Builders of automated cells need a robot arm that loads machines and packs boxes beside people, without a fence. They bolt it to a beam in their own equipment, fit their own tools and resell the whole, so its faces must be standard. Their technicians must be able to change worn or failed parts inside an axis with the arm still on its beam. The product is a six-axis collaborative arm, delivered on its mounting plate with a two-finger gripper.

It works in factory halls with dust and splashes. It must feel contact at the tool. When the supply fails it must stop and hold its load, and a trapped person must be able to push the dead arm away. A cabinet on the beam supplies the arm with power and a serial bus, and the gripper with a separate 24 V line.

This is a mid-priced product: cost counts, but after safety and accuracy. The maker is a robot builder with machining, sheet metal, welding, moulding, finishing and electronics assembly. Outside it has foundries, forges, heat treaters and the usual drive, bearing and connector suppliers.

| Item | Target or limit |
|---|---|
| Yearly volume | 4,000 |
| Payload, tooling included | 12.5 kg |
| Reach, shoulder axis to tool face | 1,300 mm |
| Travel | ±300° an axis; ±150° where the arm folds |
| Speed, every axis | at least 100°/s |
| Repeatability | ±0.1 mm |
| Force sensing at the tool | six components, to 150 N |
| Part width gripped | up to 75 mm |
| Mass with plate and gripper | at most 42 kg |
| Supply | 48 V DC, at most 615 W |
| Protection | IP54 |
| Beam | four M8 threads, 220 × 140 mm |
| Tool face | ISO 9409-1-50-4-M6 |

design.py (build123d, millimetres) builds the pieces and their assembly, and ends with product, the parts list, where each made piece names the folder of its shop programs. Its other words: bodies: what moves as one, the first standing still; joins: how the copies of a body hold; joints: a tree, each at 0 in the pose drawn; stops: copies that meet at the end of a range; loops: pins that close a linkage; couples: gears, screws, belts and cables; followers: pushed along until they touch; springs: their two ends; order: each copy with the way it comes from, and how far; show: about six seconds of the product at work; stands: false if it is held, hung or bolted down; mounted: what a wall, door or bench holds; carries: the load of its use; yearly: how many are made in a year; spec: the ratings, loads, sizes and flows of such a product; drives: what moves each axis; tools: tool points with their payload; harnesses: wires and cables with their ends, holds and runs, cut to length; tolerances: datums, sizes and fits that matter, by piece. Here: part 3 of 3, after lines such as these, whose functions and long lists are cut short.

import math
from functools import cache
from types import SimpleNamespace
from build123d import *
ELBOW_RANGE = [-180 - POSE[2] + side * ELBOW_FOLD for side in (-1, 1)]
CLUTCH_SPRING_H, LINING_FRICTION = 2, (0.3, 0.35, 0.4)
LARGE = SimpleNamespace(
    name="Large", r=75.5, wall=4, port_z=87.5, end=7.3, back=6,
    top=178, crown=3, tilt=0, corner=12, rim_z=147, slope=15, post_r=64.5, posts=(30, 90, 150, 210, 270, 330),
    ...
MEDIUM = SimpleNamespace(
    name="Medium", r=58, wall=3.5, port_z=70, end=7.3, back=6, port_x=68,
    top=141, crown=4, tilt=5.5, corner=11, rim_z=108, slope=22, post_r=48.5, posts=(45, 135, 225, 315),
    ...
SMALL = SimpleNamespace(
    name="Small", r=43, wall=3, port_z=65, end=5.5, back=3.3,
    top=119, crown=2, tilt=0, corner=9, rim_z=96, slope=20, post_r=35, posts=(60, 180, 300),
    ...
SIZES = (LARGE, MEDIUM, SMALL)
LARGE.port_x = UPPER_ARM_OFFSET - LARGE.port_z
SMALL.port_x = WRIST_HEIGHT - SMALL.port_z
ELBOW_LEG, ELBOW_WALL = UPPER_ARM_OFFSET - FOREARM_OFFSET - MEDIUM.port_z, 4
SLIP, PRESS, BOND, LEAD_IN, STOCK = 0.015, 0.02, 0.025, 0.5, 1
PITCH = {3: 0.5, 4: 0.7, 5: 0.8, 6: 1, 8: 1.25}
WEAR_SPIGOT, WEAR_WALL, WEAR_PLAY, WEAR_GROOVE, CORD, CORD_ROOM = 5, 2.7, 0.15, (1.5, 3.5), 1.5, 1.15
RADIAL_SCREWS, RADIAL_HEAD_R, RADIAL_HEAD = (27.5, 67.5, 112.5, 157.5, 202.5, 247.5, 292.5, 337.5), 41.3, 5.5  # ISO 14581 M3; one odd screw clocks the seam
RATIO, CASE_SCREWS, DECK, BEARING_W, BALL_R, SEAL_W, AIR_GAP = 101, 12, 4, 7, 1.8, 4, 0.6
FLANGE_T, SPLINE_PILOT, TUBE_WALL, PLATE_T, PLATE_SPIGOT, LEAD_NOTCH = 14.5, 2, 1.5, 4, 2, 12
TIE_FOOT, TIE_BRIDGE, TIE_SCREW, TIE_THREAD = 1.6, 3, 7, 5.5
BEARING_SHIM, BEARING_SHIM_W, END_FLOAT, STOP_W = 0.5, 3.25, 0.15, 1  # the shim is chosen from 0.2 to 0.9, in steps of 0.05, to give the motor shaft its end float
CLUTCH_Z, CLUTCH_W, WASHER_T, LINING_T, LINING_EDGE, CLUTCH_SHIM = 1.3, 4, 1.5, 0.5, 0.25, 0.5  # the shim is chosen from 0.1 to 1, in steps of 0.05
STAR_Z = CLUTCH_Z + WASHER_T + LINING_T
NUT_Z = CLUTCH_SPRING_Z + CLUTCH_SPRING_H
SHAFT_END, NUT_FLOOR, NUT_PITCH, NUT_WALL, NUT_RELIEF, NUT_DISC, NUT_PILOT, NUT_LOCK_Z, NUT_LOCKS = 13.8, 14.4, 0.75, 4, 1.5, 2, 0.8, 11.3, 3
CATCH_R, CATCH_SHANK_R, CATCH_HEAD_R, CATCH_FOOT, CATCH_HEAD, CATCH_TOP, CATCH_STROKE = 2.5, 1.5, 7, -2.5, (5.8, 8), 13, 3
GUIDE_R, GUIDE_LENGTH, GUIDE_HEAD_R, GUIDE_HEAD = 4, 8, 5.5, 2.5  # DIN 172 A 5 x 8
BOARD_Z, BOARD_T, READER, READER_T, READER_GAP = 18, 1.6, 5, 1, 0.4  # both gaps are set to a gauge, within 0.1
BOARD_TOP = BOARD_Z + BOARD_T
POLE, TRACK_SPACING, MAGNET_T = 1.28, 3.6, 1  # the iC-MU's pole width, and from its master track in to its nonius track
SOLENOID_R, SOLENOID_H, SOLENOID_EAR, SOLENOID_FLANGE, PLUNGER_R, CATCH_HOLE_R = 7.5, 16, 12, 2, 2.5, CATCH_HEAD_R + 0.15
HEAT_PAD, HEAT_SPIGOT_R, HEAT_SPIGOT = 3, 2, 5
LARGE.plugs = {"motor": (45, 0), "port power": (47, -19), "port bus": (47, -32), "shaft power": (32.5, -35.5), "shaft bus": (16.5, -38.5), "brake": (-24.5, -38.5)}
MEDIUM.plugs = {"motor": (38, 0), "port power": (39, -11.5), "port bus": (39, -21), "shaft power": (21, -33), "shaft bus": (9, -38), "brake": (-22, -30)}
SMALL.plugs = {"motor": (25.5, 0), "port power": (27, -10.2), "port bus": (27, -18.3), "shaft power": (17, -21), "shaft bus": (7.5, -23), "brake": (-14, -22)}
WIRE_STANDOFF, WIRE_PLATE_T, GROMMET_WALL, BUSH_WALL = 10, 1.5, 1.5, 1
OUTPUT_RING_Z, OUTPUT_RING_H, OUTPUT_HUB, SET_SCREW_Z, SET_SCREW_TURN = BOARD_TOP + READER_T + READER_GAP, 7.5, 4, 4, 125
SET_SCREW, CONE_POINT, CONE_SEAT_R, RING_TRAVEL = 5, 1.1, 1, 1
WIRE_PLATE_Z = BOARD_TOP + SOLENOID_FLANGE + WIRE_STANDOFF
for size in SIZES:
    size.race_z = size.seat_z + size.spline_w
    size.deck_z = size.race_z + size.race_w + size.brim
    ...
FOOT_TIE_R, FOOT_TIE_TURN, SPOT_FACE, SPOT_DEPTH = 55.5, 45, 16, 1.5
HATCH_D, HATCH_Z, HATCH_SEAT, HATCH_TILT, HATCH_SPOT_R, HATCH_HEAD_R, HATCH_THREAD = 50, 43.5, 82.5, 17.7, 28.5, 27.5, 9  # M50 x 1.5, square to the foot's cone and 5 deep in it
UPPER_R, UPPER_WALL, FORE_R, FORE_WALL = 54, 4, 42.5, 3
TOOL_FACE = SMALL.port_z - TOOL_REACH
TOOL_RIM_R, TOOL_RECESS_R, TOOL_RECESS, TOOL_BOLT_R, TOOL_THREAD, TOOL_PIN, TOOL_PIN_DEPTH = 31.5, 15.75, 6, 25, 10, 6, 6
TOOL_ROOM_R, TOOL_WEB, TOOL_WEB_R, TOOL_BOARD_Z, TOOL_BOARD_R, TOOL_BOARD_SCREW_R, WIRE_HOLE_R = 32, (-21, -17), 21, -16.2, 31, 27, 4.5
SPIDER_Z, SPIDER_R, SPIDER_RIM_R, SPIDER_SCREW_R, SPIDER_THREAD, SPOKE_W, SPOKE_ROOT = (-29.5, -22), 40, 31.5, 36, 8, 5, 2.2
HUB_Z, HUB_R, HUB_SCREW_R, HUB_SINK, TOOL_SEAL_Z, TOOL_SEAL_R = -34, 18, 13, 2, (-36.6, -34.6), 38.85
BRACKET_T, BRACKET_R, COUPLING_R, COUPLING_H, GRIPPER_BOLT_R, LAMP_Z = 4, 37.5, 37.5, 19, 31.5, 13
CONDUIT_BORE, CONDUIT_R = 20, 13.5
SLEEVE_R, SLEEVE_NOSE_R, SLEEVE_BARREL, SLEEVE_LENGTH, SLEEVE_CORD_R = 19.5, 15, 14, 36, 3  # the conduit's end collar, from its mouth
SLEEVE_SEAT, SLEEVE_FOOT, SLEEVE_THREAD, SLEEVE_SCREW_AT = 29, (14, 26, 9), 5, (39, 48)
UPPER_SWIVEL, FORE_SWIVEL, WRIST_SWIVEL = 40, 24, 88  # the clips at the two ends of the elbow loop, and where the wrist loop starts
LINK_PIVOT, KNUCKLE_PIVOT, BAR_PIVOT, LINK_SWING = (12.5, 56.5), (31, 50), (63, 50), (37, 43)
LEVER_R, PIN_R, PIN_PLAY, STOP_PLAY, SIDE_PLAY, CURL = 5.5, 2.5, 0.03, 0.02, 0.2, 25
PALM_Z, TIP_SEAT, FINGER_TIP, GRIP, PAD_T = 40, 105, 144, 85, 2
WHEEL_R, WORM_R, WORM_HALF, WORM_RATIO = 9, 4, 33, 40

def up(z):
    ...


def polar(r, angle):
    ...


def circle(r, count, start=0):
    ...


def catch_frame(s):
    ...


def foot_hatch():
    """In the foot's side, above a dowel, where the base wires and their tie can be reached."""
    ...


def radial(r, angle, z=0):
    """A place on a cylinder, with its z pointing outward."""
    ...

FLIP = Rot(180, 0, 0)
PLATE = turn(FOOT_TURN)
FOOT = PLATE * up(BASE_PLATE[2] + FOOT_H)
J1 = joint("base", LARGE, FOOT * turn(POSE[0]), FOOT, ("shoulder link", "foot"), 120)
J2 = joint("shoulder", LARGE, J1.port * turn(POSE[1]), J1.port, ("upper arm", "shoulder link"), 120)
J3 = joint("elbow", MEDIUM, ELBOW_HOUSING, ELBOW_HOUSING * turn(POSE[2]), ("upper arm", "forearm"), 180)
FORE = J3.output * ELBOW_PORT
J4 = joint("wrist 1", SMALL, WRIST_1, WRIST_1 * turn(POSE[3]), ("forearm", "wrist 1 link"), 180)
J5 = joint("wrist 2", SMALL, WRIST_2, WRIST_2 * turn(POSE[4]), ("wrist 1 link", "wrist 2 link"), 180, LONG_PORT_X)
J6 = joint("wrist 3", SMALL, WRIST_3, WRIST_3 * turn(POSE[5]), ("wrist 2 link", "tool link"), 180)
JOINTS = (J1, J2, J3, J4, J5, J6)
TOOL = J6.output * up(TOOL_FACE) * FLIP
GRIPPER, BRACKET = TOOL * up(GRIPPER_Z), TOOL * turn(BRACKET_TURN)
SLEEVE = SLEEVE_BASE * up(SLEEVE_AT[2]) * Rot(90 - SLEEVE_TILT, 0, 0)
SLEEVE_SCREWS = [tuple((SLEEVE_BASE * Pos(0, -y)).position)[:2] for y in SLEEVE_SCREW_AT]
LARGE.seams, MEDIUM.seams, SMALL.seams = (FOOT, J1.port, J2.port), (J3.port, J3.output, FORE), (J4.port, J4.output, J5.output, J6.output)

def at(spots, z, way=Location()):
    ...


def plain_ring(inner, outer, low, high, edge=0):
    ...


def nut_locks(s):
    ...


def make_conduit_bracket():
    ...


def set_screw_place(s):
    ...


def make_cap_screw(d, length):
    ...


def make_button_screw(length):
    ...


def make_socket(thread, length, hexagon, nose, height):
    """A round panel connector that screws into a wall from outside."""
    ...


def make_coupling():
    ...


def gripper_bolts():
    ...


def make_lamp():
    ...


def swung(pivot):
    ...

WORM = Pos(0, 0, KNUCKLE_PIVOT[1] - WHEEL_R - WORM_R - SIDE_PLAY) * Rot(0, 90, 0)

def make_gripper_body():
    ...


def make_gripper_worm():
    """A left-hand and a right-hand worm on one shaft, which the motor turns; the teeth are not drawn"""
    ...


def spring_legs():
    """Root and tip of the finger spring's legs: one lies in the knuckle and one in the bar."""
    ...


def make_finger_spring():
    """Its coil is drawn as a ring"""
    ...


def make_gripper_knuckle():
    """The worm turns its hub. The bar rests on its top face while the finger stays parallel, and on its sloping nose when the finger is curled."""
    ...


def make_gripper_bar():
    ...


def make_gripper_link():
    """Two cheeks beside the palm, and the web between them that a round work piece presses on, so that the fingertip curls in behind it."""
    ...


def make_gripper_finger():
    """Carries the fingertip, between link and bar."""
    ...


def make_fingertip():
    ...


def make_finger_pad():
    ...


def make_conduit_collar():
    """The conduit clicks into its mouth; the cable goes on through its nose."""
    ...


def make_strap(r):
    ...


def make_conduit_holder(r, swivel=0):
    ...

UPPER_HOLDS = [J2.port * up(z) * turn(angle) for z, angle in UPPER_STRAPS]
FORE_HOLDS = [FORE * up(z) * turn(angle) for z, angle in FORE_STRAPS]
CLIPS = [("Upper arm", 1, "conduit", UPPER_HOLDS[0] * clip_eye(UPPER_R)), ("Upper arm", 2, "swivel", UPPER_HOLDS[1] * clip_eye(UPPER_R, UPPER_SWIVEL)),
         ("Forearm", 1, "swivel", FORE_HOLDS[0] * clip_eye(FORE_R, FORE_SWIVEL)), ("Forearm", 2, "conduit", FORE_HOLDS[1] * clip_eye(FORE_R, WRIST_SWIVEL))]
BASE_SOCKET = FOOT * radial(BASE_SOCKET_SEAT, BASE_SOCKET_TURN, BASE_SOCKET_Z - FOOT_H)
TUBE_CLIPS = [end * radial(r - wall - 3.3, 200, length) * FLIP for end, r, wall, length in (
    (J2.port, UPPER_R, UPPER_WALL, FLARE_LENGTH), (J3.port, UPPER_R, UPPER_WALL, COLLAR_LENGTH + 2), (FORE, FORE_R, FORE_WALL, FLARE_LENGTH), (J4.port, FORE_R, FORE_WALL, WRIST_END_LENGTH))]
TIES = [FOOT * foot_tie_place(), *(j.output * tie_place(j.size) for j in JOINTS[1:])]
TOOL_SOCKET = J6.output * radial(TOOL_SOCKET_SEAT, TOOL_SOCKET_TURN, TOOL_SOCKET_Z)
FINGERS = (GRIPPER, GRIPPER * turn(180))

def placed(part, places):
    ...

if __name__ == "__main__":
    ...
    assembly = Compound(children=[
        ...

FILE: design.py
        *placed(plain_ring(1.6, 3.5, TOOL_WEB[1], TOOL_BOARD_Z), [J6.output * p for p in at(circle(TOOL_BOARD_SCREW_R, 4, 45), 0)]),  # Tool board washer
        TOOL_SOCKET * make_socket(8, 9, 9, 8, 10),  # Tool socket-1
        *placed(make_cap_screw(3, 14), [J6.output * p for p in at(circle(SPIDER_SCREW_R, 8, 22.5), SPIDER_Z[0], FLIP)]),  # Spider screw
        *placed(make_cap_screw(5, 16), [J6.output * p for p in at(circle(HUB_SCREW_R, 4, 45), SPIDER_Z[1] - HUB_SINK)]),  # Hub screw
        *placed(make_button_screw(6), [J6.output * p for p in at(circle(TOOL_BOARD_SCREW_R, 4, 45), TOOL_BOARD_Z + BOARD_T)]),  # Tool board screw
        TOOL * Pos(0, -TOOL_BOLT_R, -5.5) * plain_ring(0, TOOL_PIN / 2, 0, 16, LEAD_IN),  # Tool dowel-1
        TOOL * make_conduit_bracket(),  # Conduit bracket-1
        BRACKET * make_conduit_collar(),  # Conduit collar-1
        *placed(make_cap_screw(4, 8), [BRACKET * p for p in at(SLEEVE_SCREWS, 0, FLIP)]),  # Collar screw
        TOOL * up(BRACKET_T) * make_coupling(),  # Gripper coupling-1
        TOOL * radial(COUPLING_R, -90, BRACKET_T + LAMP_Z) * make_lamp(),  # Status lens-1
        *placed(make_cap_screw(6, 20), [TOOL * p for p in at(circle(TOOL_BOLT_R, 4, 45), BRACKET_T + 8)]),  # Tool bolt
        GRIPPER * make_gripper_body(),  # Gripper body-1

        *placed(make_cap_screw(5, 20), [GRIPPER * p for p in at(gripper_bolts(), 12)]),  # Gripper screw
        GRIPPER * WORM * make_gripper_worm(),  # Gripper worm-1
        *placed(make_gripper_knuckle(), FINGERS),  # Gripper knuckle
        *placed(make_gripper_bar(), FINGERS),  # Gripper bar
        *placed(make_finger_spring(), FINGERS),  # Finger spring
        *placed(make_gripper_link(), FINGERS),  # Gripper link
        *placed(make_gripper_finger(), FINGERS),  # Gripper finger
        *placed(make_fingertip(), FINGERS),  # Fingertip
        *placed(make_finger_pad(), FINGERS),  # Finger pad
        *placed(make_strap(UPPER_R), UPPER_HOLDS),  # Upper arm strap
        UPPER_HOLDS[0] * make_conduit_holder(UPPER_R),  # Upper arm conduit clip-1
        UPPER_HOLDS[1] * make_conduit_holder(UPPER_R, UPPER_SWIVEL),  # Upper arm swivel clip-1
        *placed(make_strap(FORE_R), FORE_HOLDS),  # Forearm strap
        FORE_HOLDS[0] * make_conduit_holder(FORE_R, FORE_SWIVEL),  # Forearm swivel clip-1
        FORE_HOLDS[1] * make_conduit_holder(FORE_R, WRIST_SWIVEL),  # Forearm conduit clip-1
    ])


# The product
def point(frame, x=0, y=0, z=0):
    return [round(v, 4) for v in (frame * Pos(x, y, z)).position]


def way(frame, x=0, y=0, z=1):
    return [round(v, 7) for v in (frame * Pos(x, y, z)).position - frame.position]


def many(piece, count, first=1):
    return [f"{piece}-{k}" for k in range(first, first + count)]


def own(j, piece, count=1):
    """A joint's copies of a piece of its size."""
    return many(f"{j.size.name} {piece}", count, [k for k in JOINTS if k.size is j.size].index(j) * count + 1)


def shared(j, piece, count=1):
    """A joint's copies of a piece that all sizes share; count None: one to each post."""
    counts = [count or len(k.size.posts) for k in JOINTS]
    return many(piece, counts[JOINTS.index(j)], sum(counts[:JOINTS.index(j)]) + 1)


def grommet_of(j):
    return own(j, "wire grommet")[0] if j.size is LARGE else f"Wire grommet-{JOINTS.index(j) - 1}"


def housing_of(j):
    return {"wrist 2": "Long port housing-1", "wrist 3": "Small housing-2"}.get(j.name, own(j, "housing")[0])


def made(name, material, finish, **more):
    pieces[name] = {"folder": name.lower().replace(" ", "_"), "material": material, "finish": finish, **more}


def bought(name, what, material, finish, grams, **more):
    pieces[name] = {"bought": what, "material": material, "finish": finish, "grams": grams, **more}


def thread(d, start, end, male=False, pitch=None):
    return {"male": male, "d": d, "pitch": pitch or PITCH[d], "from": list(start), "to": list(end)}


def put(copies, frame, travel, toward=(0, 0, 1)):
    """A step that brings copies in along an axis of a frame; a negative travel comes from the other side."""
    return {"put": copies, "from": way(frame, *(math.copysign(1, travel) * v for v in toward)), "travel": abs(travel)}


def group(name, first, *steps):
    return {"group": name, "steps": [{"put": first}, *steps]}


GREY, BLUE, BRIGHT, BLACK = "#8b8d90 paint", "#a9cbe6 plastic", "aluminium", "black plastic"
ALLOY, CASTING = "aluminium 6061-T6", "aluminium A356"  # the foundry quenches and ages the castings to T6 before they are machined
pieces, joins, joints, couples, stops, springs, drives, order = {}, [], [], [], [], [], [], []
bodies = {link: [] for link in ("foot", "shoulder link", "upper arm", "forearm", "wrist 1 link", "wrist 2 link", "tool link")}

# Torques in N m: the motor's, the gear's rating, and the joint's lasting and peak. Grams: stator, windings, rotor; circular spline, flexspline, wave generator, inner and outer ring; motor bearing.
# Stretched out with the full payload at the flange, the shoulder needs 278 and the elbow 136; a load that lies further out is derated by its lever.
# The lasting torque is the lower of the gear's permitted mean torque and what the motor gives through it; the controller holds the peak.
LARGE.torques, LARGE.grams = (4.3, 178, 281, 330), (549, 370, 367, 470, 228, 370, 835, 900, 33)
MEDIUM.torques, MEDIUM.grams = (1.9, 87, 140, 150), (227, 196, 166, 214, 131, 180, 362, 443, 26)
SMALL.torques, SMALL.grams = (0.5, 24, 36, 54), (68, 70, 54, 75, 67, 47, 174, 218, 18)
LARGE.amps, MEDIUM.amps, SMALL.amps = (13, 11, 15), (9, 4, 10), (4, 3, 5.5)  # supply in, supply passed on, motor phase
LARGE.fuse, MEDIUM.fuse, SMALL.fuse = None, 6.3, 5  # in the supply that is passed on, where its wire gets thinner; loaded to 63 and 60 % at most
LARGE.rpm, MEDIUM.rpm, SMALL.rpm = 2100, 3100, 4000  # the two larger motors are ordered with fewer turns than stock, to reach 120 and 180 degrees a second
for s in SIZES:
    n, (motor_nm, gear_nm, _, _), g = s.name, s.torques, s.grams
    motor = f"frameless torque motor {2 * s.stator_r:g} x {s.stack}, bore {2 * s.rotor_r:g}, {motor_nm} N m, wound for {s.rpm} rpm at 48 V"
    gear = f"strain wave reducer, {'high-torque ' * bool(s.teeth)}hat set with crossed roller bearing, size {s.gear}, 100 to 1, {gear_nm} N m"
    bearing = f"thin section bearing {2 * s.journal_r} x {2 * s.bearing_r} x {BEARING_W}, radial"
    made(f"{n} housing", CASTING, GREY)
    made(f"{n} lid", "PC-ABS", BLUE)
    made(f"{n} lid gasket", "foam", "black rubber")
    made(f"{n} flat ring", "rubber NBR", "black rubber")
    made(f"{n} wear ring", "PTFE", "white plastic")
    made(f"{n} output flange", ALLOY, BRIGHT)
    made(f"{n} cable tube", ALLOY, BRIGHT)
    made(f"{n} motor shaft", "alloy steel 42CrMo4", "steel", threads=[thread(2 * s.end_r, (0, 0, s.plate_z + SHAFT_END), (0, 0, s.plate_z + NUT_Z - 2 * NUT_PITCH), True, NUT_PITCH)])
    made(f"{n} clutch nut", "free-cutting steel 11SMnPb30", "blackened steel", threads=[
        thread(2 * s.end_r, (0, 0, NUT_Z), (0, 0, NUT_FLOOR - NUT_RELIEF), False, NUT_PITCH), *(thread(3, point(hole), point(hole, z=-NUT_WALL)) for hole in nut_locks(s))])
    made(f"{n} bearing plate", ALLOY, BRIGHT)
    made(f"{n} heat post", ALLOY, BRIGHT)
    made(f"{n} brake star", "spring steel", "blackened steel")
    made(f"{n} friction washer", "stainless steel 420", "stainless steel")
    made(f"{n} wire plate", "aluminium 5052-H32", BRIGHT)
    made(f"{n} drive board", "FR4", "green")
    if s.teeth:
        made(f"{n} clamp half", "aluminium 7075-T6", BRIGHT)
    bought(f"{n} motor stator", motor, "laminated silicon steel", "steel", g[0])
    bought(f"{n} motor windings", motor, "copper, potted", "copper", g[1])
    bought(f"{n} motor rotor", motor, "steel ring with neodymium magnets", "nickel", g[2])
    for part, grams in zip(("circular spline", "flexspline", "wave generator", "output bearing inner ring", "output bearing outer ring"), g[3:]):
        bought(f"{n} {part}", gear, "alloy steel", "bright steel", grams)
    bought(f"{n} motor bearing inner ring", bearing, "bearing steel", "bright steel", round(0.35 * g[8]))
    bought(f"{n} motor bearing outer ring", bearing, "bearing steel", "bright steel", round(0.65 * g[8]))
    bought(f"{n} bearing shim", f"shim ring {2 * s.bearing_r - 0.5 - 2 * BEARING_SHIM_W:g} x {2 * s.bearing_r - 0.5:g} x {BEARING_SHIM}, from a graded set", "spring steel", "steel", round(0.073 * s.bearing_r, 1))
    bought(f"{n} deck seal", f"shaft seal {2 * s.journal_r} x {2 * s.seal_r:g} x {SEAL_W}, NBR", "rubber NBR", "black rubber", 4)
    bought(f"{n} nose seal", f"shaft seal {2 * s.end_r} x {2 * s.nose_seal_r:g} x {SEAL_W}, NBR", "rubber NBR", "black rubber", 4)
    for part, w in (("preload", s.preload), ("clutch", s.clutch)):
        bought(f"{n} {part} spring", f"wave spring washer {w.outer:g} x {w.strip}, {w.newtons / w.count:.0f} N", "spring steel", "steel",
               round(0.025 * (w.outer - w.width) * w.width * w.strip, 1), flexible=True)
    least, usual, most = LINING_FRICTION
    slip = usual * s.clutch.newtons * (2 * s.end_r + CLUTCH_W) / 1000
    tracks = f"axial nonius tracks, {s.pole_pairs} pairs of {POLE} mm poles"
    lining = f"{2 * (s.end_r + CLUTCH_W - LINING_EDGE):g} x {2 * (s.end_r + LINING_EDGE):g} x {LINING_T}"
    bought(f"{n} brake lining", f"dry brake lining {lining}, friction {least} to {most}, {slip:.2f} N m a pair", "aramid in phenolic resin", "brown plastic", round(0.022 * s.end_r, 1))
    bought(f"{n} clutch shim", f"shim ring {2 * s.end_r} x {2 * (s.end_r + CLUTCH_W)} x {CLUTCH_SHIM}, from a graded set", "spring steel", "steel", round(0.1 * s.end_r + 0.2, 1))
    bought(f"{n} gap pad", f"thermal gap pad {2 * s.heat_r:g} x {HEAT_PAD}, 6 W/mK, insulating, tacky", "silicone", "grey rubber", round(0.03 * s.heat_r**2, 1))
    bought(f"{n} tube bush", f"flanged polymer plain bearing {2 * s.tube_r:g} x {2 * (s.tube_r + BUSH_WALL):g} x 3", "acetal (POM)", "dark grey plastic", round(0.03 * s.tube_r, 1))
    bought(f"{n} motor encoder ring", f"magnetic encoder ring {2 * s.encoder_r} x {2 * s.magnet_bore_r} x {MAGNET_T}, {tracks}", "bonded ferrite", "dark grey", round(s.encoder_r / 7, 1))
    bought(f"{n} output encoder ring", f"absolute magnetic encoder ring {2 * s.encoder_r}, bore {2 * s.tube_r - 0.5}, {tracks}", "steel with bonded ferrite", "dark grey", s.encoder_r + 10,
           threads=[thread(3, point(set_screw_place(s)), point(set_screw_place(s), z=-OUTPUT_HUB))])
    pieces[f"{n} gear O-ring"] = {"bought": f"ORING {2 * s.race_r + 3:g}x1.5"}
    pieces[f"{n} wear O-ring"] = {"bought": f"ORING {2 * (s.gear_r - CORD):g}x{CORD}"}
    pieces[f"{n} case screw"] = pieces[f"{n} output screw"] = {"bought": f"ISO4762 M{s.screw}x{s.screw_length}"}

for name in ("Foot", "Shoulder flare", "Upper arm tube", "Elbow collar", "Forearm flare", "Forearm tube", "Wrist spigot", "Tool housing", "Tool flange"):
    made(name, ALLOY, BRIGHT)
made("Base plate", ALLOY, "#2c3350 aluminium")
made("Long port housing", CASTING, GREY)
made("Elbow piece", CASTING, GREY)
made("Brake catch", "alloy steel 42CrMo4", "steel")
made("Catch spring", "spring steel", "steel")
made("Sensor spider", "aluminium 7075-T6", BRIGHT)
made("Tool board", "FR4", "green")
made("Conduit bracket", "aluminium 5052-H32", "#3a3a38 paint")
for name, length, stud in (("Board standoff", BOARD_Z, 10), ("Solenoid standoff", BOARD_Z, 5), ("Wire plate standoff", WIRE_STANDOFF, 8), *((f"{s.name} lid standoff", s.lid_standoff, 6) for s in SIZES)):
    bought(name, f"hexagon standoff M3x{length}, stud {stud}", "steel", "nickel", round(0.15 * length + 0.3, 1), threads=[thread(3, (0, 0, 0), (0, 0, -stud), True), thread(3, (0, 0, length), (0, 0, length - 7))])
# Screws and standoffs come with a locking patch on the thread; the lid screws have none, as it crazes PC-ABS.
for name, what in {"Foot bolt": "ISO4762 M8x30", "Foot dowel": "ISO2338 8x20", "Clamp screw": "ISO4762 M5x20", "Lid screw": "ISO7380 M3x6", "Wire plate screw": "ISO7380 M3x6",
                   "Tool board screw": "ISO7380 M3x6", "Spider screw": "ISO4762 M3x14", "Hub screw": "ISO4762 M5x16", "Tool dowel": "ISO2338 6x16", "Tool bolt": "ISO4762 M6x20",
                   "Gripper screw": "ISO4762 M5x20", "Collar screw": "ISO4762 M4x8", "Hub dowel": "ISO2338 6x12", "Tie mount screw": "ISO7380 M3x6", "Lid sealing washer": "NYLON M3",
                   "Foot O-ring": "ORING 153x1.5", "Tool O-ring": "ORING 77x1.5"}.items():
    pieces[name] = {"bought": what}
pieces["Lid screw"]["finish"] = "stainless steel"
# With its coil at 100 C and the supply at 44 V the solenoid still takes 0.55 A: 3 N against 1.3 of spring and weight. Held, it has 3 N against 1.8.
SOLENOID = f"tubular pull solenoid {2 * SOLENOID_R:g} x {SOLENOID_H}, 48 V pulsed, held on 0.8 W, 60 ohm, class F, stroke {CATCH_STROKE}; pulls in with 3 N at 0.55 A, holds with 3 N at 0.1 A"
HAND, COUPLING = "adaptive two-finger gripper 85 mm, 235 N, 24 V, with motor, encoder and worm gearbox", "gripper coupling ISO 9409-1-50-4-M6 with status light"
bought("Brake solenoid", SOLENOID, "steel and copper", "zinc steel", 16)
bought("Solenoid plunger", SOLENOID, "steel", "steel", 3)
bought("Catch guide bush", f"headed guide bush DIN 172 A {2 * CATCH_R:g} x {GUIDE_LENGTH}, hardened and ground", "case-hardened steel", "bright steel", 2.8)
bought("Nut set screw", f"flat point set screw M3x{SET_SCREW}, ISO 4026, with locking patch", "steel", "blackened steel", 0.2, threads=[thread(3, (0, 0, 0), (0, 0, -SET_SCREW), True)])
bought("Seam screw", "countersunk Torx screw M3x12, ISO 14581, T10, 10.9, with locking patch", "steel", "zinc steel", 0.6, threads=[thread(3, (0, 0, -2), (0, 0, -12), True)])
bought("Encoder reader", f"magnetic encoder chip iC-MU for {POLE} mm poles, DFN-16", "epoxy", BLACK, 0.1)
bought("Encoder set screw", f"cone point set screw M3x{SET_SCREW}, ISO 4027", "steel", "blackened steel", 0.2, threads=[thread(3, (0, 0, 0), (0, 0, -SET_SCREW), True)])
for name, hole in (("Large wire grommet", LARGE.grommet), ("Wire grommet", SMALL.grommet)):
    bought(name, f"split rubber grommet for a {hole} mm hole, {hole} x {hole - 2 * GROMMET_WALL}, {WIRE_PLATE_T} mm panel", "rubber", "black rubber", 0.2)
bought("Wire clip", "self-adhesive cable clip for a 4 mm bundle", "PA6", "white plastic", 0.6)
bought("Tie mount", "screw-on cable tie mount, M3, heat stabilised", "PA6", "white plastic", 0.3)
bought("Tool board washer", "nylon washer 3.2 x 7 x 0.8", "PA6", "white plastic", 0.03)
bought("Strain gauge foil", "strain gauge foil, six full bridges of 1000 ohm, temperature compensated, with leads", "polyimide", "amber plastic", 0.5, flexible=True)
bought("Base socket", "M17 panel socket, 4 pins, 20 A, IP67, thread M16x1.5", "brass", "nickel", 35, threads=[thread(16, (0, 0, 0), (0, 0, -19), True, 1.5)])
bought("Hatch plug", f"screw plug M{HATCH_D}x1.5 with hexagon socket and O-ring, IP67", "PA6", BLACK, 29, threads=[thread(HATCH_D, (0, 0, 0), (0, 0, -HATCH_THREAD), True, 1.5)])
bought("Tool socket", "M8 panel socket, 8 pins, IP67, thread M8x0.5, with flying leads", "brass", "nickel", 6, threads=[thread(8, (0, 0, 0), (0, 0, -9), True, 0.5)])
bought("Gripper coupling", COUPLING, "aluminium", "#1c1c1e paint", 140, threads=[thread(5, (x, y, COUPLING_H), (x, y, COUPLING_H - 10)) for x, y in gripper_bolts()])
bought("Status lens", COUPLING, "PC", "#2a5cff plastic", 0.2)
for name, grams in (("body", 625), ("knuckle", 19), ("bar", 33), ("link", 36), ("finger", 14)):
    bought(f"Gripper {name}", HAND, "aluminium", "#1c1c1e paint", grams)
bought("Gripper worm", HAND, "hardened steel", "steel", 26)
bought("Finger spring", HAND, "spring steel", "steel", 0.3, flexible=True)
bought("Fingertip", HAND, "aluminium", BRIGHT, 21)
bought("Finger pad", HAND, "silicone", "black rubber", 2)
bought("Conduit collar", f"end collar for corrugated conduit NW {CONDUIT_BORE}, with a foot for two M4", "PA6 with brass inserts", "dark grey plastic", 32,
       threads=[thread(4, (x, y, BRACKET_T), (x, y, BRACKET_T + SLEEVE_THREAD)) for x, y in SLEEVE_SCREWS])
for name, r in (("Upper arm", UPPER_R), ("Forearm", FORE_R)):
    bought(f"{name} strap", f"adjustable conduit clip with hook-and-loop strap, for a {2 * r:g} mm tube", "fabric", "black fabric", 12, flexible=True)
    bought(f"{name} conduit clip", f"adjustable conduit clip with hook-and-loop strap, for a {2 * r:g} mm tube", "PA6", BLACK, 18)
    bought(f"{name} swivel clip", f"conduit clip with locking swivel, strapped to a {2 * r:g} mm tube", "PA6", BLACK, 18)


def build_joint(j):
    """Bodies, joins, motion and the bench assembly of one joint module."""
    s, f, name, one = j.size, j.housing, j.name, lambda piece: own(j, piece)[0]
    housing, shaft, flange, tube, board = housing_of(j), one("motor shaft"), one("output flange"), one("cable tube"), one("drive board")
    inner, outer, washers, readers = own(j, "motor bearing inner ring", 2), own(j, "motor bearing outer ring", 2), own(j, "friction washer", 2), shared(j, "Encoder reader", 2)
    case, output, linings = own(j, "case screw", CASE_SCREWS), own(j, "output screw", s.inner_screws), own(j, "brake lining", 2)
    (guide,), (lock,), tie = shared(j, "Catch guide bush"), shared(j, "Nut set screw"), shared(j, "Tie mount") + shared(j, "Tie mount screw")
    (solenoid,), (plunger,), (catch,), (spring,), (set_screw,) = (shared(j, piece) for piece in ("Brake solenoid", "Solenoid plunger", "Brake catch", "Catch spring", "Encoder set screw"))
    low, ears, high, plate_screws = shared(j, "Board standoff", None), shared(j, "Solenoid standoff", 2), shared(j, "Wire plate standoff", 2), shared(j, "Wire plate screw", 2)
    tall, grommet, preload, clutch = own(j, "lid standoff", len(s.posts)), grommet_of(j), own(j, "preload spring", s.preload.count), own(j, "clutch spring", s.clutch.count)
    bodies[j.housing_link] += [housing, board, solenoid, spring, guide, grommet, *preload, *outer, *case, *readers, *low, *ears, *high, *tall, *plate_screws, *shared(j, "Lid screw", None), *shared(j, "Lid sealing washer", None), *map(one, (
        "lid", "lid gasket", "wear ring", "bearing plate", "wire plate", "motor stator", "motor windings", "flexspline", "output bearing outer ring", "deck seal", "gear O-ring",
        "wear O-ring", "heat post", "gap pad", "tube bush", "bearing shim"))]
    bodies[j.output_link] += [flange, tube, set_screw, *output, *tie, *map(one, ("circular spline", "output bearing inner ring", "nose seal", "output encoder ring"))]
    bodies[f"{name} rotor"] = [shaft, lock, *inner, *washers, *clutch, *map(one, ("motor rotor", "wave generator", "clutch shim", "clutch nut", "motor encoder ring"))]
    bodies[f"{name} brake star"] = [one("brake star"), *linings]
    bodies[f"{name} brake catch"] = [catch, plunger]
    joins.extend([
        [one("motor stator"), housing, "glue"], [one("motor rotor"), shaft, "glue"], [one("motor encoder ring"), one("clutch nut"), "glue"],
        *[[lining, one("brake star"), "glue"] for lining in linings], [one("gap pad"), one("heat post"), "glue"], *[[part, one("bearing plate"), "press"] for part in (one("heat post"), guide)],
        [one("wave generator"), shaft, "press"], [tube, flange, "press"], [catch, plunger, "press"], [one("deck seal"), housing, "press"], [one("nose seal"), flange, "press"], [one("tube bush"), board, "press"],
        *[[ring, shaft, "press"] for ring in inner], *[[reader, board, "solder"] for reader in readers]])
    housing_turns = list(bodies).index(j.housing_link) > list(bodies).index(j.output_link)
    on, moves = (j.output_link, j.housing_link) if housing_turns else (j.housing_link, j.output_link)
    pin = f * catch_frame(s)
    joints.extend([
        {"name": name, "type": "hinge", "on": on, "moves": moves, "at": point(f), "axis": way(f), "range": ELBOW_RANGE if j is J3 else [-360, 360]},
        {"name": f"{name} rotor", "type": "hinge", "on": j.housing_link, "moves": f"{name} rotor", "at": point(f, z=s.stack_z), "axis": way(f)},
        {"name": f"{name} brake clutch", "type": "hinge", "on": f"{name} rotor", "moves": f"{name} brake star", "at": point(f, z=s.plate_z + STAR_Z), "axis": way(f), "holds_by": [washers[1], linings[1]]},
        {"name": f"{name} brake catch", "type": "slide", "on": j.housing_link, "moves": f"{name} brake catch", "at": point(pin, z=BOARD_TOP), "axis": way(f, z=-1), "range": [0, CATCH_STROKE]}])  # drawn under power: held out
    couples.append({"follows": f"{name} rotor", "drive": name, "ratio": -RATIO if housing_turns else RATIO, "between": [one("wave generator"), one("circular spline")], "unit": True})
    stops.extend({"joint": f"{name} brake catch", "at": end, "between": [plunger, solenoid]} for end in (0, CATCH_STROKE))
    springs.append({"copy": spring, "from": [j.housing_link, point(pin, z=BOARD_TOP)], "to": [f"{name} brake catch", point(pin, z=CATCH_HEAD[1])]})
    drives.append({"joint": name, "by": [one("motor stator"), one("motor rotor")], "rated": s.torques[2], "peak": s.torques[3], "speed": j.speed, "brake": True})
    lid_side, output_side = (lambda *copies: put(list(copies), f, s.top)), (lambda *copies: put(list(copies), f, -s.top))
    order.extend([
        group(f"{name} shaft", [shaft], lid_side(one("motor rotor")), lid_side(inner[1], outer[1]), output_side(inner[0], outer[0])),
        group(f"{name} output", [flange], lid_side(one("nose seal")), lid_side(tube), lid_side(one("circular spline")), lid_side(one("output bearing inner ring"), one("output bearing outer ring")),
              lid_side(*output), *map(output_side, tie * (j is not J1))),
        group(f"{name} hat", [one("flexspline")], lid_side(one("gear O-ring"))),
        group(f"{name} plate", [one("bearing plate")], lid_side(guide), lid_side(one("heat post")), lid_side(one("gap pad"))),
        group(f"{name} wear ring", [one("wear ring")], lid_side(one("wear O-ring"))),
        group(f"{name} star", [one("brake star")], output_side(linings[0]), lid_side(linings[1])),
        group(f"{name} nut", [one("clutch nut")], lid_side(one("motor encoder ring"))),
        group(f"{name} solenoid", [solenoid, plunger], output_side(spring), output_side(catch)),
        group(f"{name} board", [board], output_side(readers[0]), lid_side(readers[1]), lid_side(one("tube bush"))),
        group(f"{name} wire plate", [one("wire plate")], lid_side(grommet)),
        group(f"{name} joint", [housing], lid_side(one("deck seal")), lid_side(one("motor stator"), one("motor windings")), lid_side(f"@{name} shaft"), lid_side(one("bearing shim")), *map(lid_side, preload),
              lid_side(f"@{name} plate"), lid_side(*low), output_side(f"@{name} hat"), output_side(one("wave generator")), output_side(f"@{name} output"), output_side(*case), output_side(f"@{name} wear ring"),
              *map(lid_side, (washers[0], f"@{name} star", washers[1], one("clutch shim"), *clutch, f"@{name} nut")),
              put([lock], f * nut_locks(s)[0], 8),  # once the nut is set to the depth gauge, and the shim to the slip torque
              lid_side(*ears), lid_side(f"@{name} board"), lid_side(one("output encoder ring")),
              put([set_screw], f * set_screw_place(s), 8),  # with the ring on its feeler gauge
              lid_side(f"@{name} solenoid"), lid_side(*high), lid_side(*tall), *close_wire_plate(j) * (j is not J1))])


def close_wire_plate(j):
    """The wire plate goes on once the harness, with its plugs, has been threaded through the joint."""
    return [put(copies, j.housing, j.size.top) for copies in ([f"@{j.name} wire plate"], shared(j, "Wire plate screw", 2))]


def close_seam(s, k, link, arriving, travel):
    """Brings the next part of the arm onto seam k of a size, fastens it and seats the flat ring."""
    seam, ring = s.seams[k], f"{s.name} flat ring-{k + 1}"
    order.append(put([arriving], seam, travel))
    if s.teeth:
        halves, screws = many(f"{s.name} clamp half", 2, 2 * k + 1), many("Clamp screw", 2, 2 * (k + 3 * SIZES.index(s)) + 1)
        order.extend(put([copy], seam, 90 * side, (0, 1, 0)) for copy, side in zip(halves + screws, (1, -1, 1, -1)))
    else:
        halves, screws = [], many("Seam screw", len(RADIAL_SCREWS), len(RADIAL_SCREWS) * k + 1)
        order.extend(put([copy], seam * radial(0, angle), 30) for copy, angle in zip(screws, RADIAL_SCREWS))
    order.append({"put": [ring], "in_place": "opened"})  # a closed band, parked on the housing beforehand and stretched over the seam
    bodies[link] += [ring, *halves, *screws]


for j in JOINTS:
    build_joint(j)

OUT = J6.output
STICK_CLIPS = [{"put": [f"Wire clip-{k}"], "path": [way(place, z=30), way(place, 60, 0, 0)]} for k, place in enumerate(TUBE_CLIPS, 1)]
order += [
    group("upper tube", ["Upper arm tube-1"], put(["Shoulder flare-1"], J2.port, -40), put(["Elbow collar-1"], J2.port, 40), *STICK_CLIPS[:2]),
    group("fore tube", ["Forearm tube-1"], put(["Forearm flare-1"], FORE, -40), put(["Wrist spigot-1"], FORE, 40), *STICK_CLIPS[2:]),
    group("gauged spider", ["Sensor spider-1"], {"put": ["Strain gauge foil-1"], "in_place": "wound"}),
    group("sealed flange", ["Tool flange-1"], put(["Tool O-ring-1"], OUT, 20), put(["Hub dowel-1"], OUT, 20)),
    group("tool end", ["Tool housing-1"], put(["@gauged spider"], OUT, -40), put(many("Spider screw", 8), OUT, -40), put(["@sealed flange"], OUT, -30), put(many("Hub screw", 4), OUT, 60),
          put(many("Tool board washer", 4), OUT, 40), put(["Tool board-1"], OUT, 40), put(many("Tool board screw", 4), OUT, 40), put(["Tool socket-1"], TOOL_SOCKET, 30)),
    group("foot", ["Foot-1"], put(["Tie mount-1"], TIES[0], 80), put(["Tie mount screw-1"], TIES[0], 80), put(["Base socket-1"], BASE_SOCKET, 40), put(["Hatch plug-1"], FOOT * foot_hatch(), 40), put(["Foot O-ring-1"], FOOT, -20)),  # the socket is soldered from the open underside
    {"put": ["Base plate-1"]}, put(many("Foot dowel", 2), FOOT, 30), put(["@foot"], FOOT, 30), put(many("Foot bolt", 4), FOOT, 120)]
close_seam(LARGE, 0, "foot", "@base joint", 30)
order += close_wire_plate(J1)
close_seam(LARGE, 1, "shoulder link", "@shoulder joint", 30)
close_seam(LARGE, 2, "upper arm", "@upper tube", 30)
close_seam(MEDIUM, 0, "upper arm", "@elbow joint", -30)
close_seam(MEDIUM, 1, "forearm", "Elbow piece-1", -30)
close_seam(MEDIUM, 2, "forearm", "@fore tube", 30)
close_seam(SMALL, 0, "forearm", "@wrist 1 joint", -30)
close_seam(SMALL, 1, "wrist 1 link", "@wrist 2 joint", -30)
close_seam(SMALL, 2, "wrist 2 link", "@wrist 3 joint", -30)
close_seam(SMALL, 3, "tool link", "@tool end", -30)
order += [put(copies, j.housing, 70) for j in JOINTS for copies in (own(j, "lid gasket"), own(j, "lid"), shared(j, "Lid sealing washer", None), shared(j, "Lid screw", None))]
HAND_COPIES = ["Gripper body-1", "Gripper worm-1", *[f"{piece}-{k}" for piece in ("Gripper knuckle", "Gripper bar", "Finger spring", "Gripper link", "Gripper finger", "Fingertip", "Finger pad") for k in (1, 2)]]
order += [
    group("bracket", ["Conduit bracket-1"], put(["Conduit collar-1"], TOOL, 20), put(many("Collar screw", 2), TOOL, -20)),
    put(["Tool dowel-1"], TOOL, 20), put(["@bracket"], TOOL, 30), put(["Gripper coupling-1", "Status lens-1"], TOOL, 70), put(many("Tool bolt", 4), TOOL, 70), put(HAND_COPIES, TOOL, 50), put(many("Gripper screw", 4), TOOL, 150),
    *[step for name, k, kind, eye in CLIPS for step in ({"put": [f"{name} strap-{k}"], "in_place": "wound"}, put([f"{name} {kind} clip-1"], eye, 20, (1, 0, 0)))]]

bodies["upper arm"] += ["Shoulder flare-1", "Upper arm tube-1", "Elbow collar-1", *many("Wire clip", 2), *many("Upper arm strap", 2), "Upper arm conduit clip-1", "Upper arm swivel clip-1"]
bodies["forearm"] += ["Elbow piece-1", "Forearm flare-1", "Forearm tube-1", "Wrist spigot-1", *many("Wire clip", 2, 3), *many("Forearm strap", 2), "Forearm swivel clip-1", "Forearm conduit clip-1"]
bodies["tool link"] += [
    "Tool housing-1", "Sensor spider-1", "Strain gauge foil-1", "Tool flange-1", "Tool O-ring-1", "Tool board-1", "Tool socket-1", *many("Spider screw", 8), *many("Hub screw", 4), *many("Tool board screw", 4), *many("Tool board washer", 4),
    "Hub dowel-1", "Tool dowel-1", "Conduit bracket-1", "Conduit collar-1", "Gripper coupling-1", "Status lens-1", "Gripper body-1", *many("Collar screw", 2), *many("Tool bolt", 4), *many("Gripper screw", 4)]
joins += [
    ["Shoulder flare-1", "Upper arm tube-1", "weld"], ["Elbow collar-1", "Upper arm tube-1", "weld"], ["Forearm flare-1", "Forearm tube-1", "weld"], ["Wrist spigot-1", "Forearm tube-1", "weld"],  # TIG butt welds, dressed flush
    ["Strain gauge foil-1", "Sensor spider-1", "glue"], *[[dowel, "Base plate-1", "press"] for dowel in many("Foot dowel", 2)],
    *[[clip, wall, "glue"] for clip, wall in zip(many("Wire clip", 4), ("Shoulder flare-1", "Elbow collar-1", "Forearm flare-1", "Wrist spigot-1"))],
    *[[f"{name} strap-{k}", held, "tie"] for name, k, kind, _ in CLIPS for held in (f"{name} tube-1", f"{name} {kind} clip-1")]]  # hook-and-loop straps through the clips' saddles

# A double worm turns both knuckles. A spring holds each bar on its knuckle's stop, so that knuckle and link form a parallelogram and the pads stay parallel.
# Where the work meets a link first, the bar lifts off its stop and the fingertip curls round the work.
CLOSING = round(math.degrees(math.atan2(*LINK_SWING) + math.asin((GRIP / 2 - LINK_SWING[0]) / math.hypot(*LINK_SWING))) - 0.5)
loops, followers = [], []
bodies["gripper worm"] = ["Gripper worm-1"]
joints.append({"name": "gripper worm", "type": "hinge", "on": "tool link", "moves": "gripper worm", "at": point(GRIPPER * WORM), "axis": way(GRIPPER * WORM)})
for k, (side, f) in enumerate(zip(("left", "right"), FINGERS), 1):
    pivot = lambda xz, sense=1: {"at": point(f, xz[0], 0, xz[1]), "axis": way(f, 0, -sense, 0)}
    knuckle, bar, link, finger = (f"{side} {part}" for part in ("knuckle", "bar", "link", "finger"))
    bodies |= {knuckle: [f"Gripper knuckle-{k}", f"Finger spring-{k}"], bar: [f"Gripper bar-{k}"], link: [f"Gripper link-{k}"], finger: [f"Gripper finger-{k}", f"Fingertip-{k}", f"Finger pad-{k}"]}
    joints += [{"name": f"{side} grip", "type": "hinge", "on": "tool link", "moves": knuckle, **pivot(KNUCKLE_PIVOT), "range": [0, CLOSING]},
               {"name": f"{side} curl", "type": "hinge", "on": knuckle, "moves": bar, **pivot(BAR_PIVOT, -1), "range": [0, CURL]},
               {"name": link, "type": "hinge", "on": "tool link", "moves": link, **pivot(LINK_PIVOT)},
               {"name": finger, "type": "hinge", "on": link, "moves": finger, **pivot(swung(LINK_PIVOT))}]
    loops.append({"between": [finger, bar], **pivot(swung(KNUCKLE_PIVOT))})
    stops += [{"joint": f"{side} curl", "at": end, "between": [f"Gripper bar-{k}", f"Gripper knuckle-{k}"]} for end in (0, CURL)]
    followers.append({"joint": f"{side} curl", "between": [f"Gripper bar-{k}", f"Gripper knuckle-{k}"], "toward": -1})
    springs.append({"copy": f"Finger spring-{k}", **{end: [body, point(f, *tip)] for end, body, (_, tip) in zip(("from", "to"), (knuckle, bar), spring_legs())}})
couples += [{"follows": "gripper worm", "drive": "left grip", "ratio": WORM_RATIO, "between": ["Gripper worm-1", "Gripper knuckle-1"], "unit": True},
            {"follows": "right grip", "drive": "gripper worm", "ratio": 1 / WORM_RATIO, "between": ["Gripper knuckle-2", "Gripper worm-1"], "unit": True}]
drives.append({"joint": "left grip", "by": ["Gripper body-1", "Gripper knuckle-1"], "rated": 20, "peak": 27, "speed": 80})

# Wiring
# 48 V, 11 A lasting and 13 A at most, comes from the control box through the base socket and runs from board to board, beside an RS-485 pair.
# The box limits that current, and with it the speed at which a full load is lifted, trips on a short, and takes up the braking energy.
# That guards the AWG16 wire as far as the elbow. From there each board passes the supply on through a fuse for the thinner wire behind it;
# the controllers hold the wrists and tool to 4 A together, and what lies beyond wrist 1 to 3 A. The base cable's screen bonds the foot to the box.
# Each joint has two processors that check each other, each with its own regulator, clock, encoder and transceiver, and both read the three phase currents.
# The controller runs the motor; the monitor reads the output encoder, and feeds the drivers of bridge and brake only while position, speed and torque agree.
# The stop button has two channels: the motors brake the arm, and at rest the catches drop; half a second after the button the box cuts and drains the 48 V.
# If the supply fails, the turning motors keep their boards alive while they brake, down to 20 V, where the converter locks out and the catch drops.
# Each drive board makes 12 V, 1 A (gate drivers), 5 V (encoder readers) and twice 3.3 V (controller and current sensing; monitor).
#   Motor: three-phase bridge, 15, 10 or 5.5 A lasting, by the motor leads. Encoders: readers soldered to the board, one on each processor's SPI.
#   Brake solenoid: low-side switch on the 48 V behind a 1.5 A fuse, 0.55 to 0.8 A for 0.05 s and then chopped to a sixth, by the brake leads.
# The tool board, behind a 1 A fuse of its own, makes 0, 12 or 24 V, 0.6 A for the tool socket and, apart from that, 3.3 V for itself and 2.5 V for the gauges.
# The gripper takes 24 V, 1 A and an RS-485 pair from the control box, through its cable in the conduit and the coupling's contacts.
PLUG_REFS = {"shaft power": "J1", "port power": "J2", "shaft bus": "J3", "port bus": "J4", "motor": "J5", "brake": "J6"}
PAIRS, QUAD = {"power": None, "bus": "twisted"}, "twisted"  # the bus is a twisted pair from plug to plug; between the holds the supply wires are laid up loosely with it
LARGE.tails, MEDIUM.tails, SMALL.tails = (65, 60), (48, 52), (38, 40)  # from the grommet to the power and the bus plug
BASE_TWIST, LARGE.twist, MEDIUM.twist, SMALL.twist = 345, 270, 210, 170  # from the grommet to the tie, free to twist
harnesses = []


def plug(j, name, after=None):
    keyed = {"keyed": "pins at the inlet, sockets at the outlet"} if "power" in name and j.size is LARGE else {}  # the smaller boards have plugs of two series
    return {"board": own(j, "drive board")[0], "ref": PLUG_REFS[name], **keyed, **({"after": after} if after else {})}


def over(j, name, share=1, rise=0):
    """A point where wires arch over toward a plug."""
    x, y = j.size.plugs[name]
    height = 14 if "bus" in name or name == "brake" else 27 if j.size is LARGE else 20
    return point(j.housing, share * x, share * y, j.size.plate_z + BOARD_TOP + height + rise)


def past_board(j, name):
    """From the side port up past the board's flat and over to a plug."""
    s, y = j.size, {"motor": 0, "port power": -7, "port bus": -13}[name]
    beside = [point(j.housing, s.flat_x + (s.r - s.wall - s.flat_x) / 2.5, y, s.plate_z + z) for z in (6, BOARD_TOP + 9)]
    return [*beside, over(j, name, 1.12)]


def through_shaft(j):
    return [point(j.housing, z=z) for z in (j.size.plate_z, j.size.deck_z, j.size.tube_z - 3)]


def coil(j):
    """About half a turn under the output flange, which gives the wires length to twist."""
    r = j.size.tie_r
    return [point(j.output, *polar(share * r, angle), j.size.seat_z - FLANGE_T - TIE_BRIDGE - drop * r) for angle, share, drop in ((120, 0.3, 0.5), (70, 0.8, 0.6), (10, 1.05, 0.35), (-45, 1, 0.1))]


def harness(name, after, ends, runs, lengths, **more):
    """Each run is an end or hold, the points it is led through, the next end or hold, and its cover."""
    runs = [{"via": [a, length, *points, b], **({"cover": cover} if cover else {})} for (a, points, b, cover), length in zip(runs, lengths)]
    harnesses.append({"name": name, "after": after, "ends": ends, "runs": runs, **more})

def link_wires(awg, amps, start, end):
    """Supply and bus pair, outward between two joints' plugs, or a joint's and the four pins of a far end. The wire is of torsion grade, with copper alloy
    strands of 0.05 mm, which a whole turn over the 105 mm of a wrist's shaft shears by 0.15 %, or 70 MPa."""
    supply = ("FUSED>" if start and start.size.fuse else "") + ("+48V" if end else "INLET")
    kinds = (("GND", awg, "black", amps), (supply, awg, "red", amps), ("BUS_A", 26, "white", 0.05), ("BUS_B", 26, "black", 0.05))
    pin = lambda j, k: f"{j.name} {('power', 'bus')[k // 2]}.{k % 2 + 1}" if j else f"far.{k + 1}"
    return [[net, pin(start, k), pin(end, k), f"AWG{gauge} {colour} PTFE flex", load] for k, (net, gauge, colour, load) in enumerate(kinds)]


def plug_pair(j, side, after):
    return {f"{j.name} {kind}": plug(j, f"{side} {kind}", after) for kind in PAIRS}


def port_tails(hold, j):
    return [(hold, past_board(j, f"port {kind}"), f"{j.name} {kind}", cover) for kind, cover in PAIRS.items()]


def clip(k):
    place = TUBE_CLIPS[k - 1]
    return {"by": f"Wire clip-{k}", "at": point(place, z=5), "along": way(place, -1, 0, 0)}


def shaft_link(name, j, wires, ends, runs, lengths, holds=None):
    """A harness through a joint, gripped on both sides of it: by the grommet under the lid, and by a tie on the output flange or in the foot."""
    s, plate, mount = j.size, f"@{j.name} wire plate", TIES[JOINTS.index(j)]
    holds = {"grommet": {"by": grommet_of(j), "at": point(j.housing, z=s.plate_z + WIRE_PLATE_Z + WIRE_PLATE_T / 2), "along": way(j.housing), "after": plate},
             "tie": {"tie": shared(j, "Tie mount")[0], "at": point(mount, z=TIE_BRIDGE + s.grommet / 2 - 1.1), "along": way(mount, -1, 0, 0)}, **(holds or {})}
    loop, twist, after = coil(j), s.twist, shared(j, "Wire plate standoff", 2)[0]
    if j is J1:  # soldered and tied in the foot first, and led up through the joint as that is set on
        loop, twist, after, holds["tie"]["after"] = FOOT_LOOP, BASE_TWIST, "@base joint", "Base socket-1"
    tails = [("grommet", [over(j, f"shaft {kind}", 0.5, rise)], f"{j.name} {kind}", PAIRS[kind]) for kind, rise in zip(PAIRS, (1, 7))]
    harness(name, after, plug_pair(j, "shaft", plate) | ends, [*tails, ("grommet", [*through_shaft(j), *loop], "tie", QUAD), *runs], (*s.tails, twist, *lengths), wires=wires, holds=holds)


def shaft_to_port(name, j, other, awg, amps, lengths, between=(), holds=None):
    inner, outer = sorted((j, other), key=JOINTS.index)
    runs = [("tie", between, "first", QUAD), ("first", [], "second", QUAD), *port_tails("second", other)] if holds else port_tails("tie", other)
    shaft_link(name, j, link_wires(awg, amps, inner, outer), plug_pair(other, "port", f"@{outer.name} joint"), runs, lengths, holds)


def socket_back(copy, frame, depth, pitch, by):
    return {"on": copy, "by": by, "at": point(frame, z=-depth), "out": way(frame, z=-1), "row": way(frame, 0, 1, 0), "pitch": pitch}


ELBOW_BEND = [point(J3.output, x, y, z) for x, y, z in ((-16, -16, -14), (-5, 0, -40), (30, 0, -60), (ELBOW_LEG, 0, -ELBOW_LEG))]
FOOT_LOOP = [point(FOOT, *polar(r, angle), z) for r, angle, z in ((4, 180, -35), (12, -90, -68), (38, -45, -68), (52, -10, -42), (FOOT_TIE_R, 20, -24))]
shaft_link("Base link", J1, link_wires(16, 11, None, J1), {"far": {**socket_back("Base socket-1", BASE_SOCKET, 19, 3, "solder"), "after": "Base socket-1"}},
           [("tie", [point(FOOT, 12, 52, -38), point(FOOT, 0, 50, -72)], "far", QUAD)], [115])
shaft_to_port("Shoulder link", J2, J1, 16, 11, (120, 120))
harness("Upper arm link", "Wire clip-2", plug_pair(J2, "port", "@upper tube") | plug_pair(J3, "port", "@elbow joint"), [*port_tails("first", J2), ("first", [], "second", QUAD), *port_tails("second", J3)],
        (135, 135, 390, 103, 103), wires=link_wires(16, 9, J2, J3), holds={"first": clip(1), "second": clip(2)})
shaft_to_port("Forearm link", J3, J4, 20, 4, (190, 386, 108, 106), ELBOW_BEND, {name: {**clip(k), "after": "@fore tube"} for name, k in (("first", 3), ("second", 4))})
shaft_to_port("Wrist 1 link", J4, J5, 22, 3, (80, 75))
shaft_to_port("Wrist 2 link", J5, J6, 22, 2, (65, 60))
shaft_link("Tool link", J6, link_wires(24, 0.7, J6, None), {"far": {"board": "Tool board-1", "ref": "J1"}}, [("tie", [], "far", QUAD)], [45])
for j in JOINTS:
    s, f, pin = j.size, j.housing, j.housing * catch_frame(j.size)
    windings = {"on": own(j, "motor windings")[0], "by": "lead", "at": point(f, s.stator_r - s.ledge - 0.4, 0, s.stack_z + s.stack + s.overhang / 2), "out": way(f, 1, 0, 0), "row": way(f, 0, 1, 0), "pitch": 3}
    terminal = plug(j, "motor", f"@{j.name} board") | ({"amps": 16} if s is LARGE else {})  # the large board has the HC version of its header and plug
    harness(f"{j.name.capitalize()} motor leads", own(j, "motor stator")[0], {"motor": windings, "board": terminal}, [("motor", past_board(j, "motor"), "board", None)], [(92, 74, 67)[SIZES.index(s)]], wires=[
        [f"MOTOR_{phase}", f"motor.{k}", f"board.{k}", f"AWG{(14, 16, 20)[SIZES.index(s)]} {colour} PTFE", s.amps[2]] for k, (phase, colour) in enumerate(zip("UVW", ("green", "yellow", "blue")), 1)])
    lead = pin * radial(SOLENOID_R, 45, BOARD_TOP + SOLENOID_H / 2)
    solenoid = {"on": shared(j, "Brake solenoid")[0], "by": "lead", "at": point(lead), "out": way(lead), "row": way(pin), "pitch": 1.5}
    harness(f"{j.name.capitalize()} brake leads", shared(j, "Wire plate screw", 2)[0], {"coil": solenoid, "board": plug(j, "brake")},
            [("coil", [point(pin, 3, SOLENOID_EAR + 7, BOARD_TOP + 10), over(j, "brake")], "board", None)], [(58, 48, 40)[SIZES.index(s)]], wires=[
        ["BRAKE_FEED", "coil.1", "board.1", "AWG28 red PTFE", 0.15], ["BRAKE", "coil.2", "board.2", "AWG28 black PTFE", 0.15]])
COLOURS = ("white", "brown", "green", "yellow", "grey", "pink", "blue", "red")
GAUGES = [f"GAUGE_{k}{side}" for k in range(1, 7) for side in "PN"]
foil = {"on": "Strain gauge foil-1", "by": "lead", "at": point(OUT, z=SPIDER_Z[1] + 0.3), "out": way(OUT), "row": way(OUT, 0, 1, 0), "pitch": 0.7}
for name, after, end, ref, awg, amps, length, nets in (
        ("Tool socket leads", "Tool socket-1", socket_back("Tool socket-1", TOOL_SOCKET, 9, 0.9, "lead"), "J2", 28, 0.6, 50, ("TOOL_A", "TOOL_B", "IN_1", "IN_0", "+24V", "OUT_1", "OUT_0", "GND")),
        ("Gauge leads", "Tool board-1", foil, "J3", 32, 0.03, 25, ("+2V5", *GAUGES, "GND"))):
    housing = {"board": "Tool board-1", "ref": ref, "fitted_in_place": end is not foil}  # the socket's crimped leads click into their housing once it is screwed in
    harness(name, after, {"part": end, "board": housing}, [("part", [], "board", None)], [length],
            wires=[[net, f"part.{k}", f"board.{k}", f"AWG{awg} {colour} PTFE", amps] for k, (net, colour) in enumerate(zip(nets, 2 * COLOURS), 1)])

# The gripper's cable runs in a corrugated conduit, which four clips and the collar grip. Three loops give it slack for the whole range of every joint.
GRIPS = {f"clip {k}": (f"{name} {kind} clip-1", eye) for k, (name, _, kind, eye) in enumerate(CLIPS, 1)}
GRIPS["collar"] = ("Conduit collar-1", BRACKET * SLEEVE * up(SLEEVE_BARREL / 2))
CONDUIT, CORD_OUTLET = f"conduit {CONDUIT_BORE}", BRACKET * radial(COUPLING_R, -50, BRACKET_T + 12)
BEAM_END, BEAM_LOOP = [-20, -160, -440], [[-55, 10, -335], [-65, 215, -330], [-10, 410, -320], [115, 530, -210]]  # under the beam
PAST_SHOULDER, ALONG_UPPER_ARM = [[205, 485, -35], [195, 350, 115], [115, 220, 255]], [[-15, 205, 560], [-48, 238, 650]]
ELBOW_LOOP = [[-51, 183, 732], [-30, 133, 732], [-12, 93, 700], [-12, 64, 654], [-37, 39, 612], [-84, 16, 600], [-124, -2, 630], [-128, -9, 683], [-96, -13, 727]]
ALONG_FOREARM = [[10, -35, 755], [90, -20, 705], [170, 40, 675], [240, 55, 675]]
WRIST_LOOP = [[270, -150, 680], [340, -400, 665], [520, -510, 670], [700, -380, 720], [730, -150, 780], [680, 70, 825]]
harness("Gripper conduit", "Forearm conduit clip-1",
        {"beam": {"by": "open", "at": BEAM_END, "out": [-0.2, 1, 1.5]}, "gripper": {"on": "Gripper coupling-1", "by": "mould", "at": point(CORD_OUTLET), "out": way(CORD_OUTLET)}},
        [("beam", BEAM_LOOP + PAST_SHOULDER, "clip 1", CONDUIT), ("clip 1", ALONG_UPPER_ARM, "clip 2", CONDUIT), ("clip 2", ELBOW_LOOP, "clip 3", CONDUIT),
         ("clip 3", ALONG_FOREARM, "clip 4", CONDUIT), ("clip 4", WRIST_LOOP, "collar", CONDUIT), ("collar", [], "gripper", None)], (1660, 315, 545, 435, 1380, 100),
        holds={node: {"by": copy, "at": point(place), "along": way(place)} for node, (copy, place) in GRIPS.items()},
        cables=[{"kind": "4x0.25 torsion robot cable", "d": 4.8, "from": "beam", "to": "gripper", "amps": 1}])
harness("Base cable", "Forearm conduit clip-1",
        {"foot": {"on": "Base socket-1", "by": "M17 4", "at": point(BASE_SOCKET, z=16), "out": way(BASE_SOCKET), "row": way(BASE_SOCKET, 0, 1, 0)},
         "chain": {"by": "open", "at": point(PLATE, -190, 110, 12), "out": way(PLATE, 0.5, 1, 0.1)}},
        [("foot", [point(PLATE, -70, 225, 25)], "chain", None)], [285],
        cables=[{"kind": "4x1.5 screened robot cable", "d": 9, "from": "foot", "to": "chain", "cores": [
            ["GND", "1", "1", "black", 11], ["+48V", "2", "2", "red", 11], ["BUS_A", "3", "3", "white 0.25 mm2", 0.05], ["BUS_B", "4", "4", "brown 0.25 mm2", 0.05]]}])

product = {
    "name": "Six-axis collaborative robot arm with gripper",
    "yearly": 4000,
    "pieces": pieces, "bodies": bodies, "joins": joins, "joints": joints, "couples": couples, "loops": loops, "followers": followers, "stops": stops, "springs": springs, "drives": drives,
    "tools": [{"on": "Tool flange-1", "at": point(TOOL), "payload_kg": 12.5}],  # the tooling counts toward it
    "carries": [{"on": ["Tool flange-1"], "newtons": 123}],
    "tolerances": {"Tool flange": {"general": "ISO 2768-mK", "features": [  # as ISO 9409-1 asks
        {"at": [0, 0, TOOL_FACE + TOOL_RECESS / 2], "d": 2 * TOOL_RECESS_R, "size": "H7"},
        {"at": [0, TOOL_BOLT_R, TOOL_FACE + TOOL_PIN_DEPTH / 2], "d": TOOL_PIN, "size": "H7", "position": 0.03}]}},
    "harnesses": harnesses,
    "order": order,
    "show": [
        {"move": {"base": -35, "shoulder": 40, "elbow": -10, "wrist 1": 25, "wrist 2": 45, "wrist 3": -70}, "seconds": 1.5},
        {"move": {"left grip": 35}, "seconds": 0.6},
        {"move": {"base": 10, "shoulder": 10, "elbow": 20, "wrist 1": -20, "wrist 2": 20, "wrist 3": -20}, "seconds": 1.1},
        {"move": {"base": 60, "shoulder": 45, "elbow": 0, "wrist 1": 20, "wrist 2": 45, "wrist 3": -90}, "seconds": 1.1},
        {"move": {"left grip": 0}, "seconds": 0.6},
        {"move": {j.name: 0 for j in JOINTS}, "seconds": 1.5}],
    "stands": False, "mounted": ["Base plate-1"],  # by four bolts that belong to the beam
    "spec": {"grams": 33500 + 3200, "volts": 48, "watts": 615, "ip": 54, "mates": [["Tool flange-1", "PCD 50"]]},
}
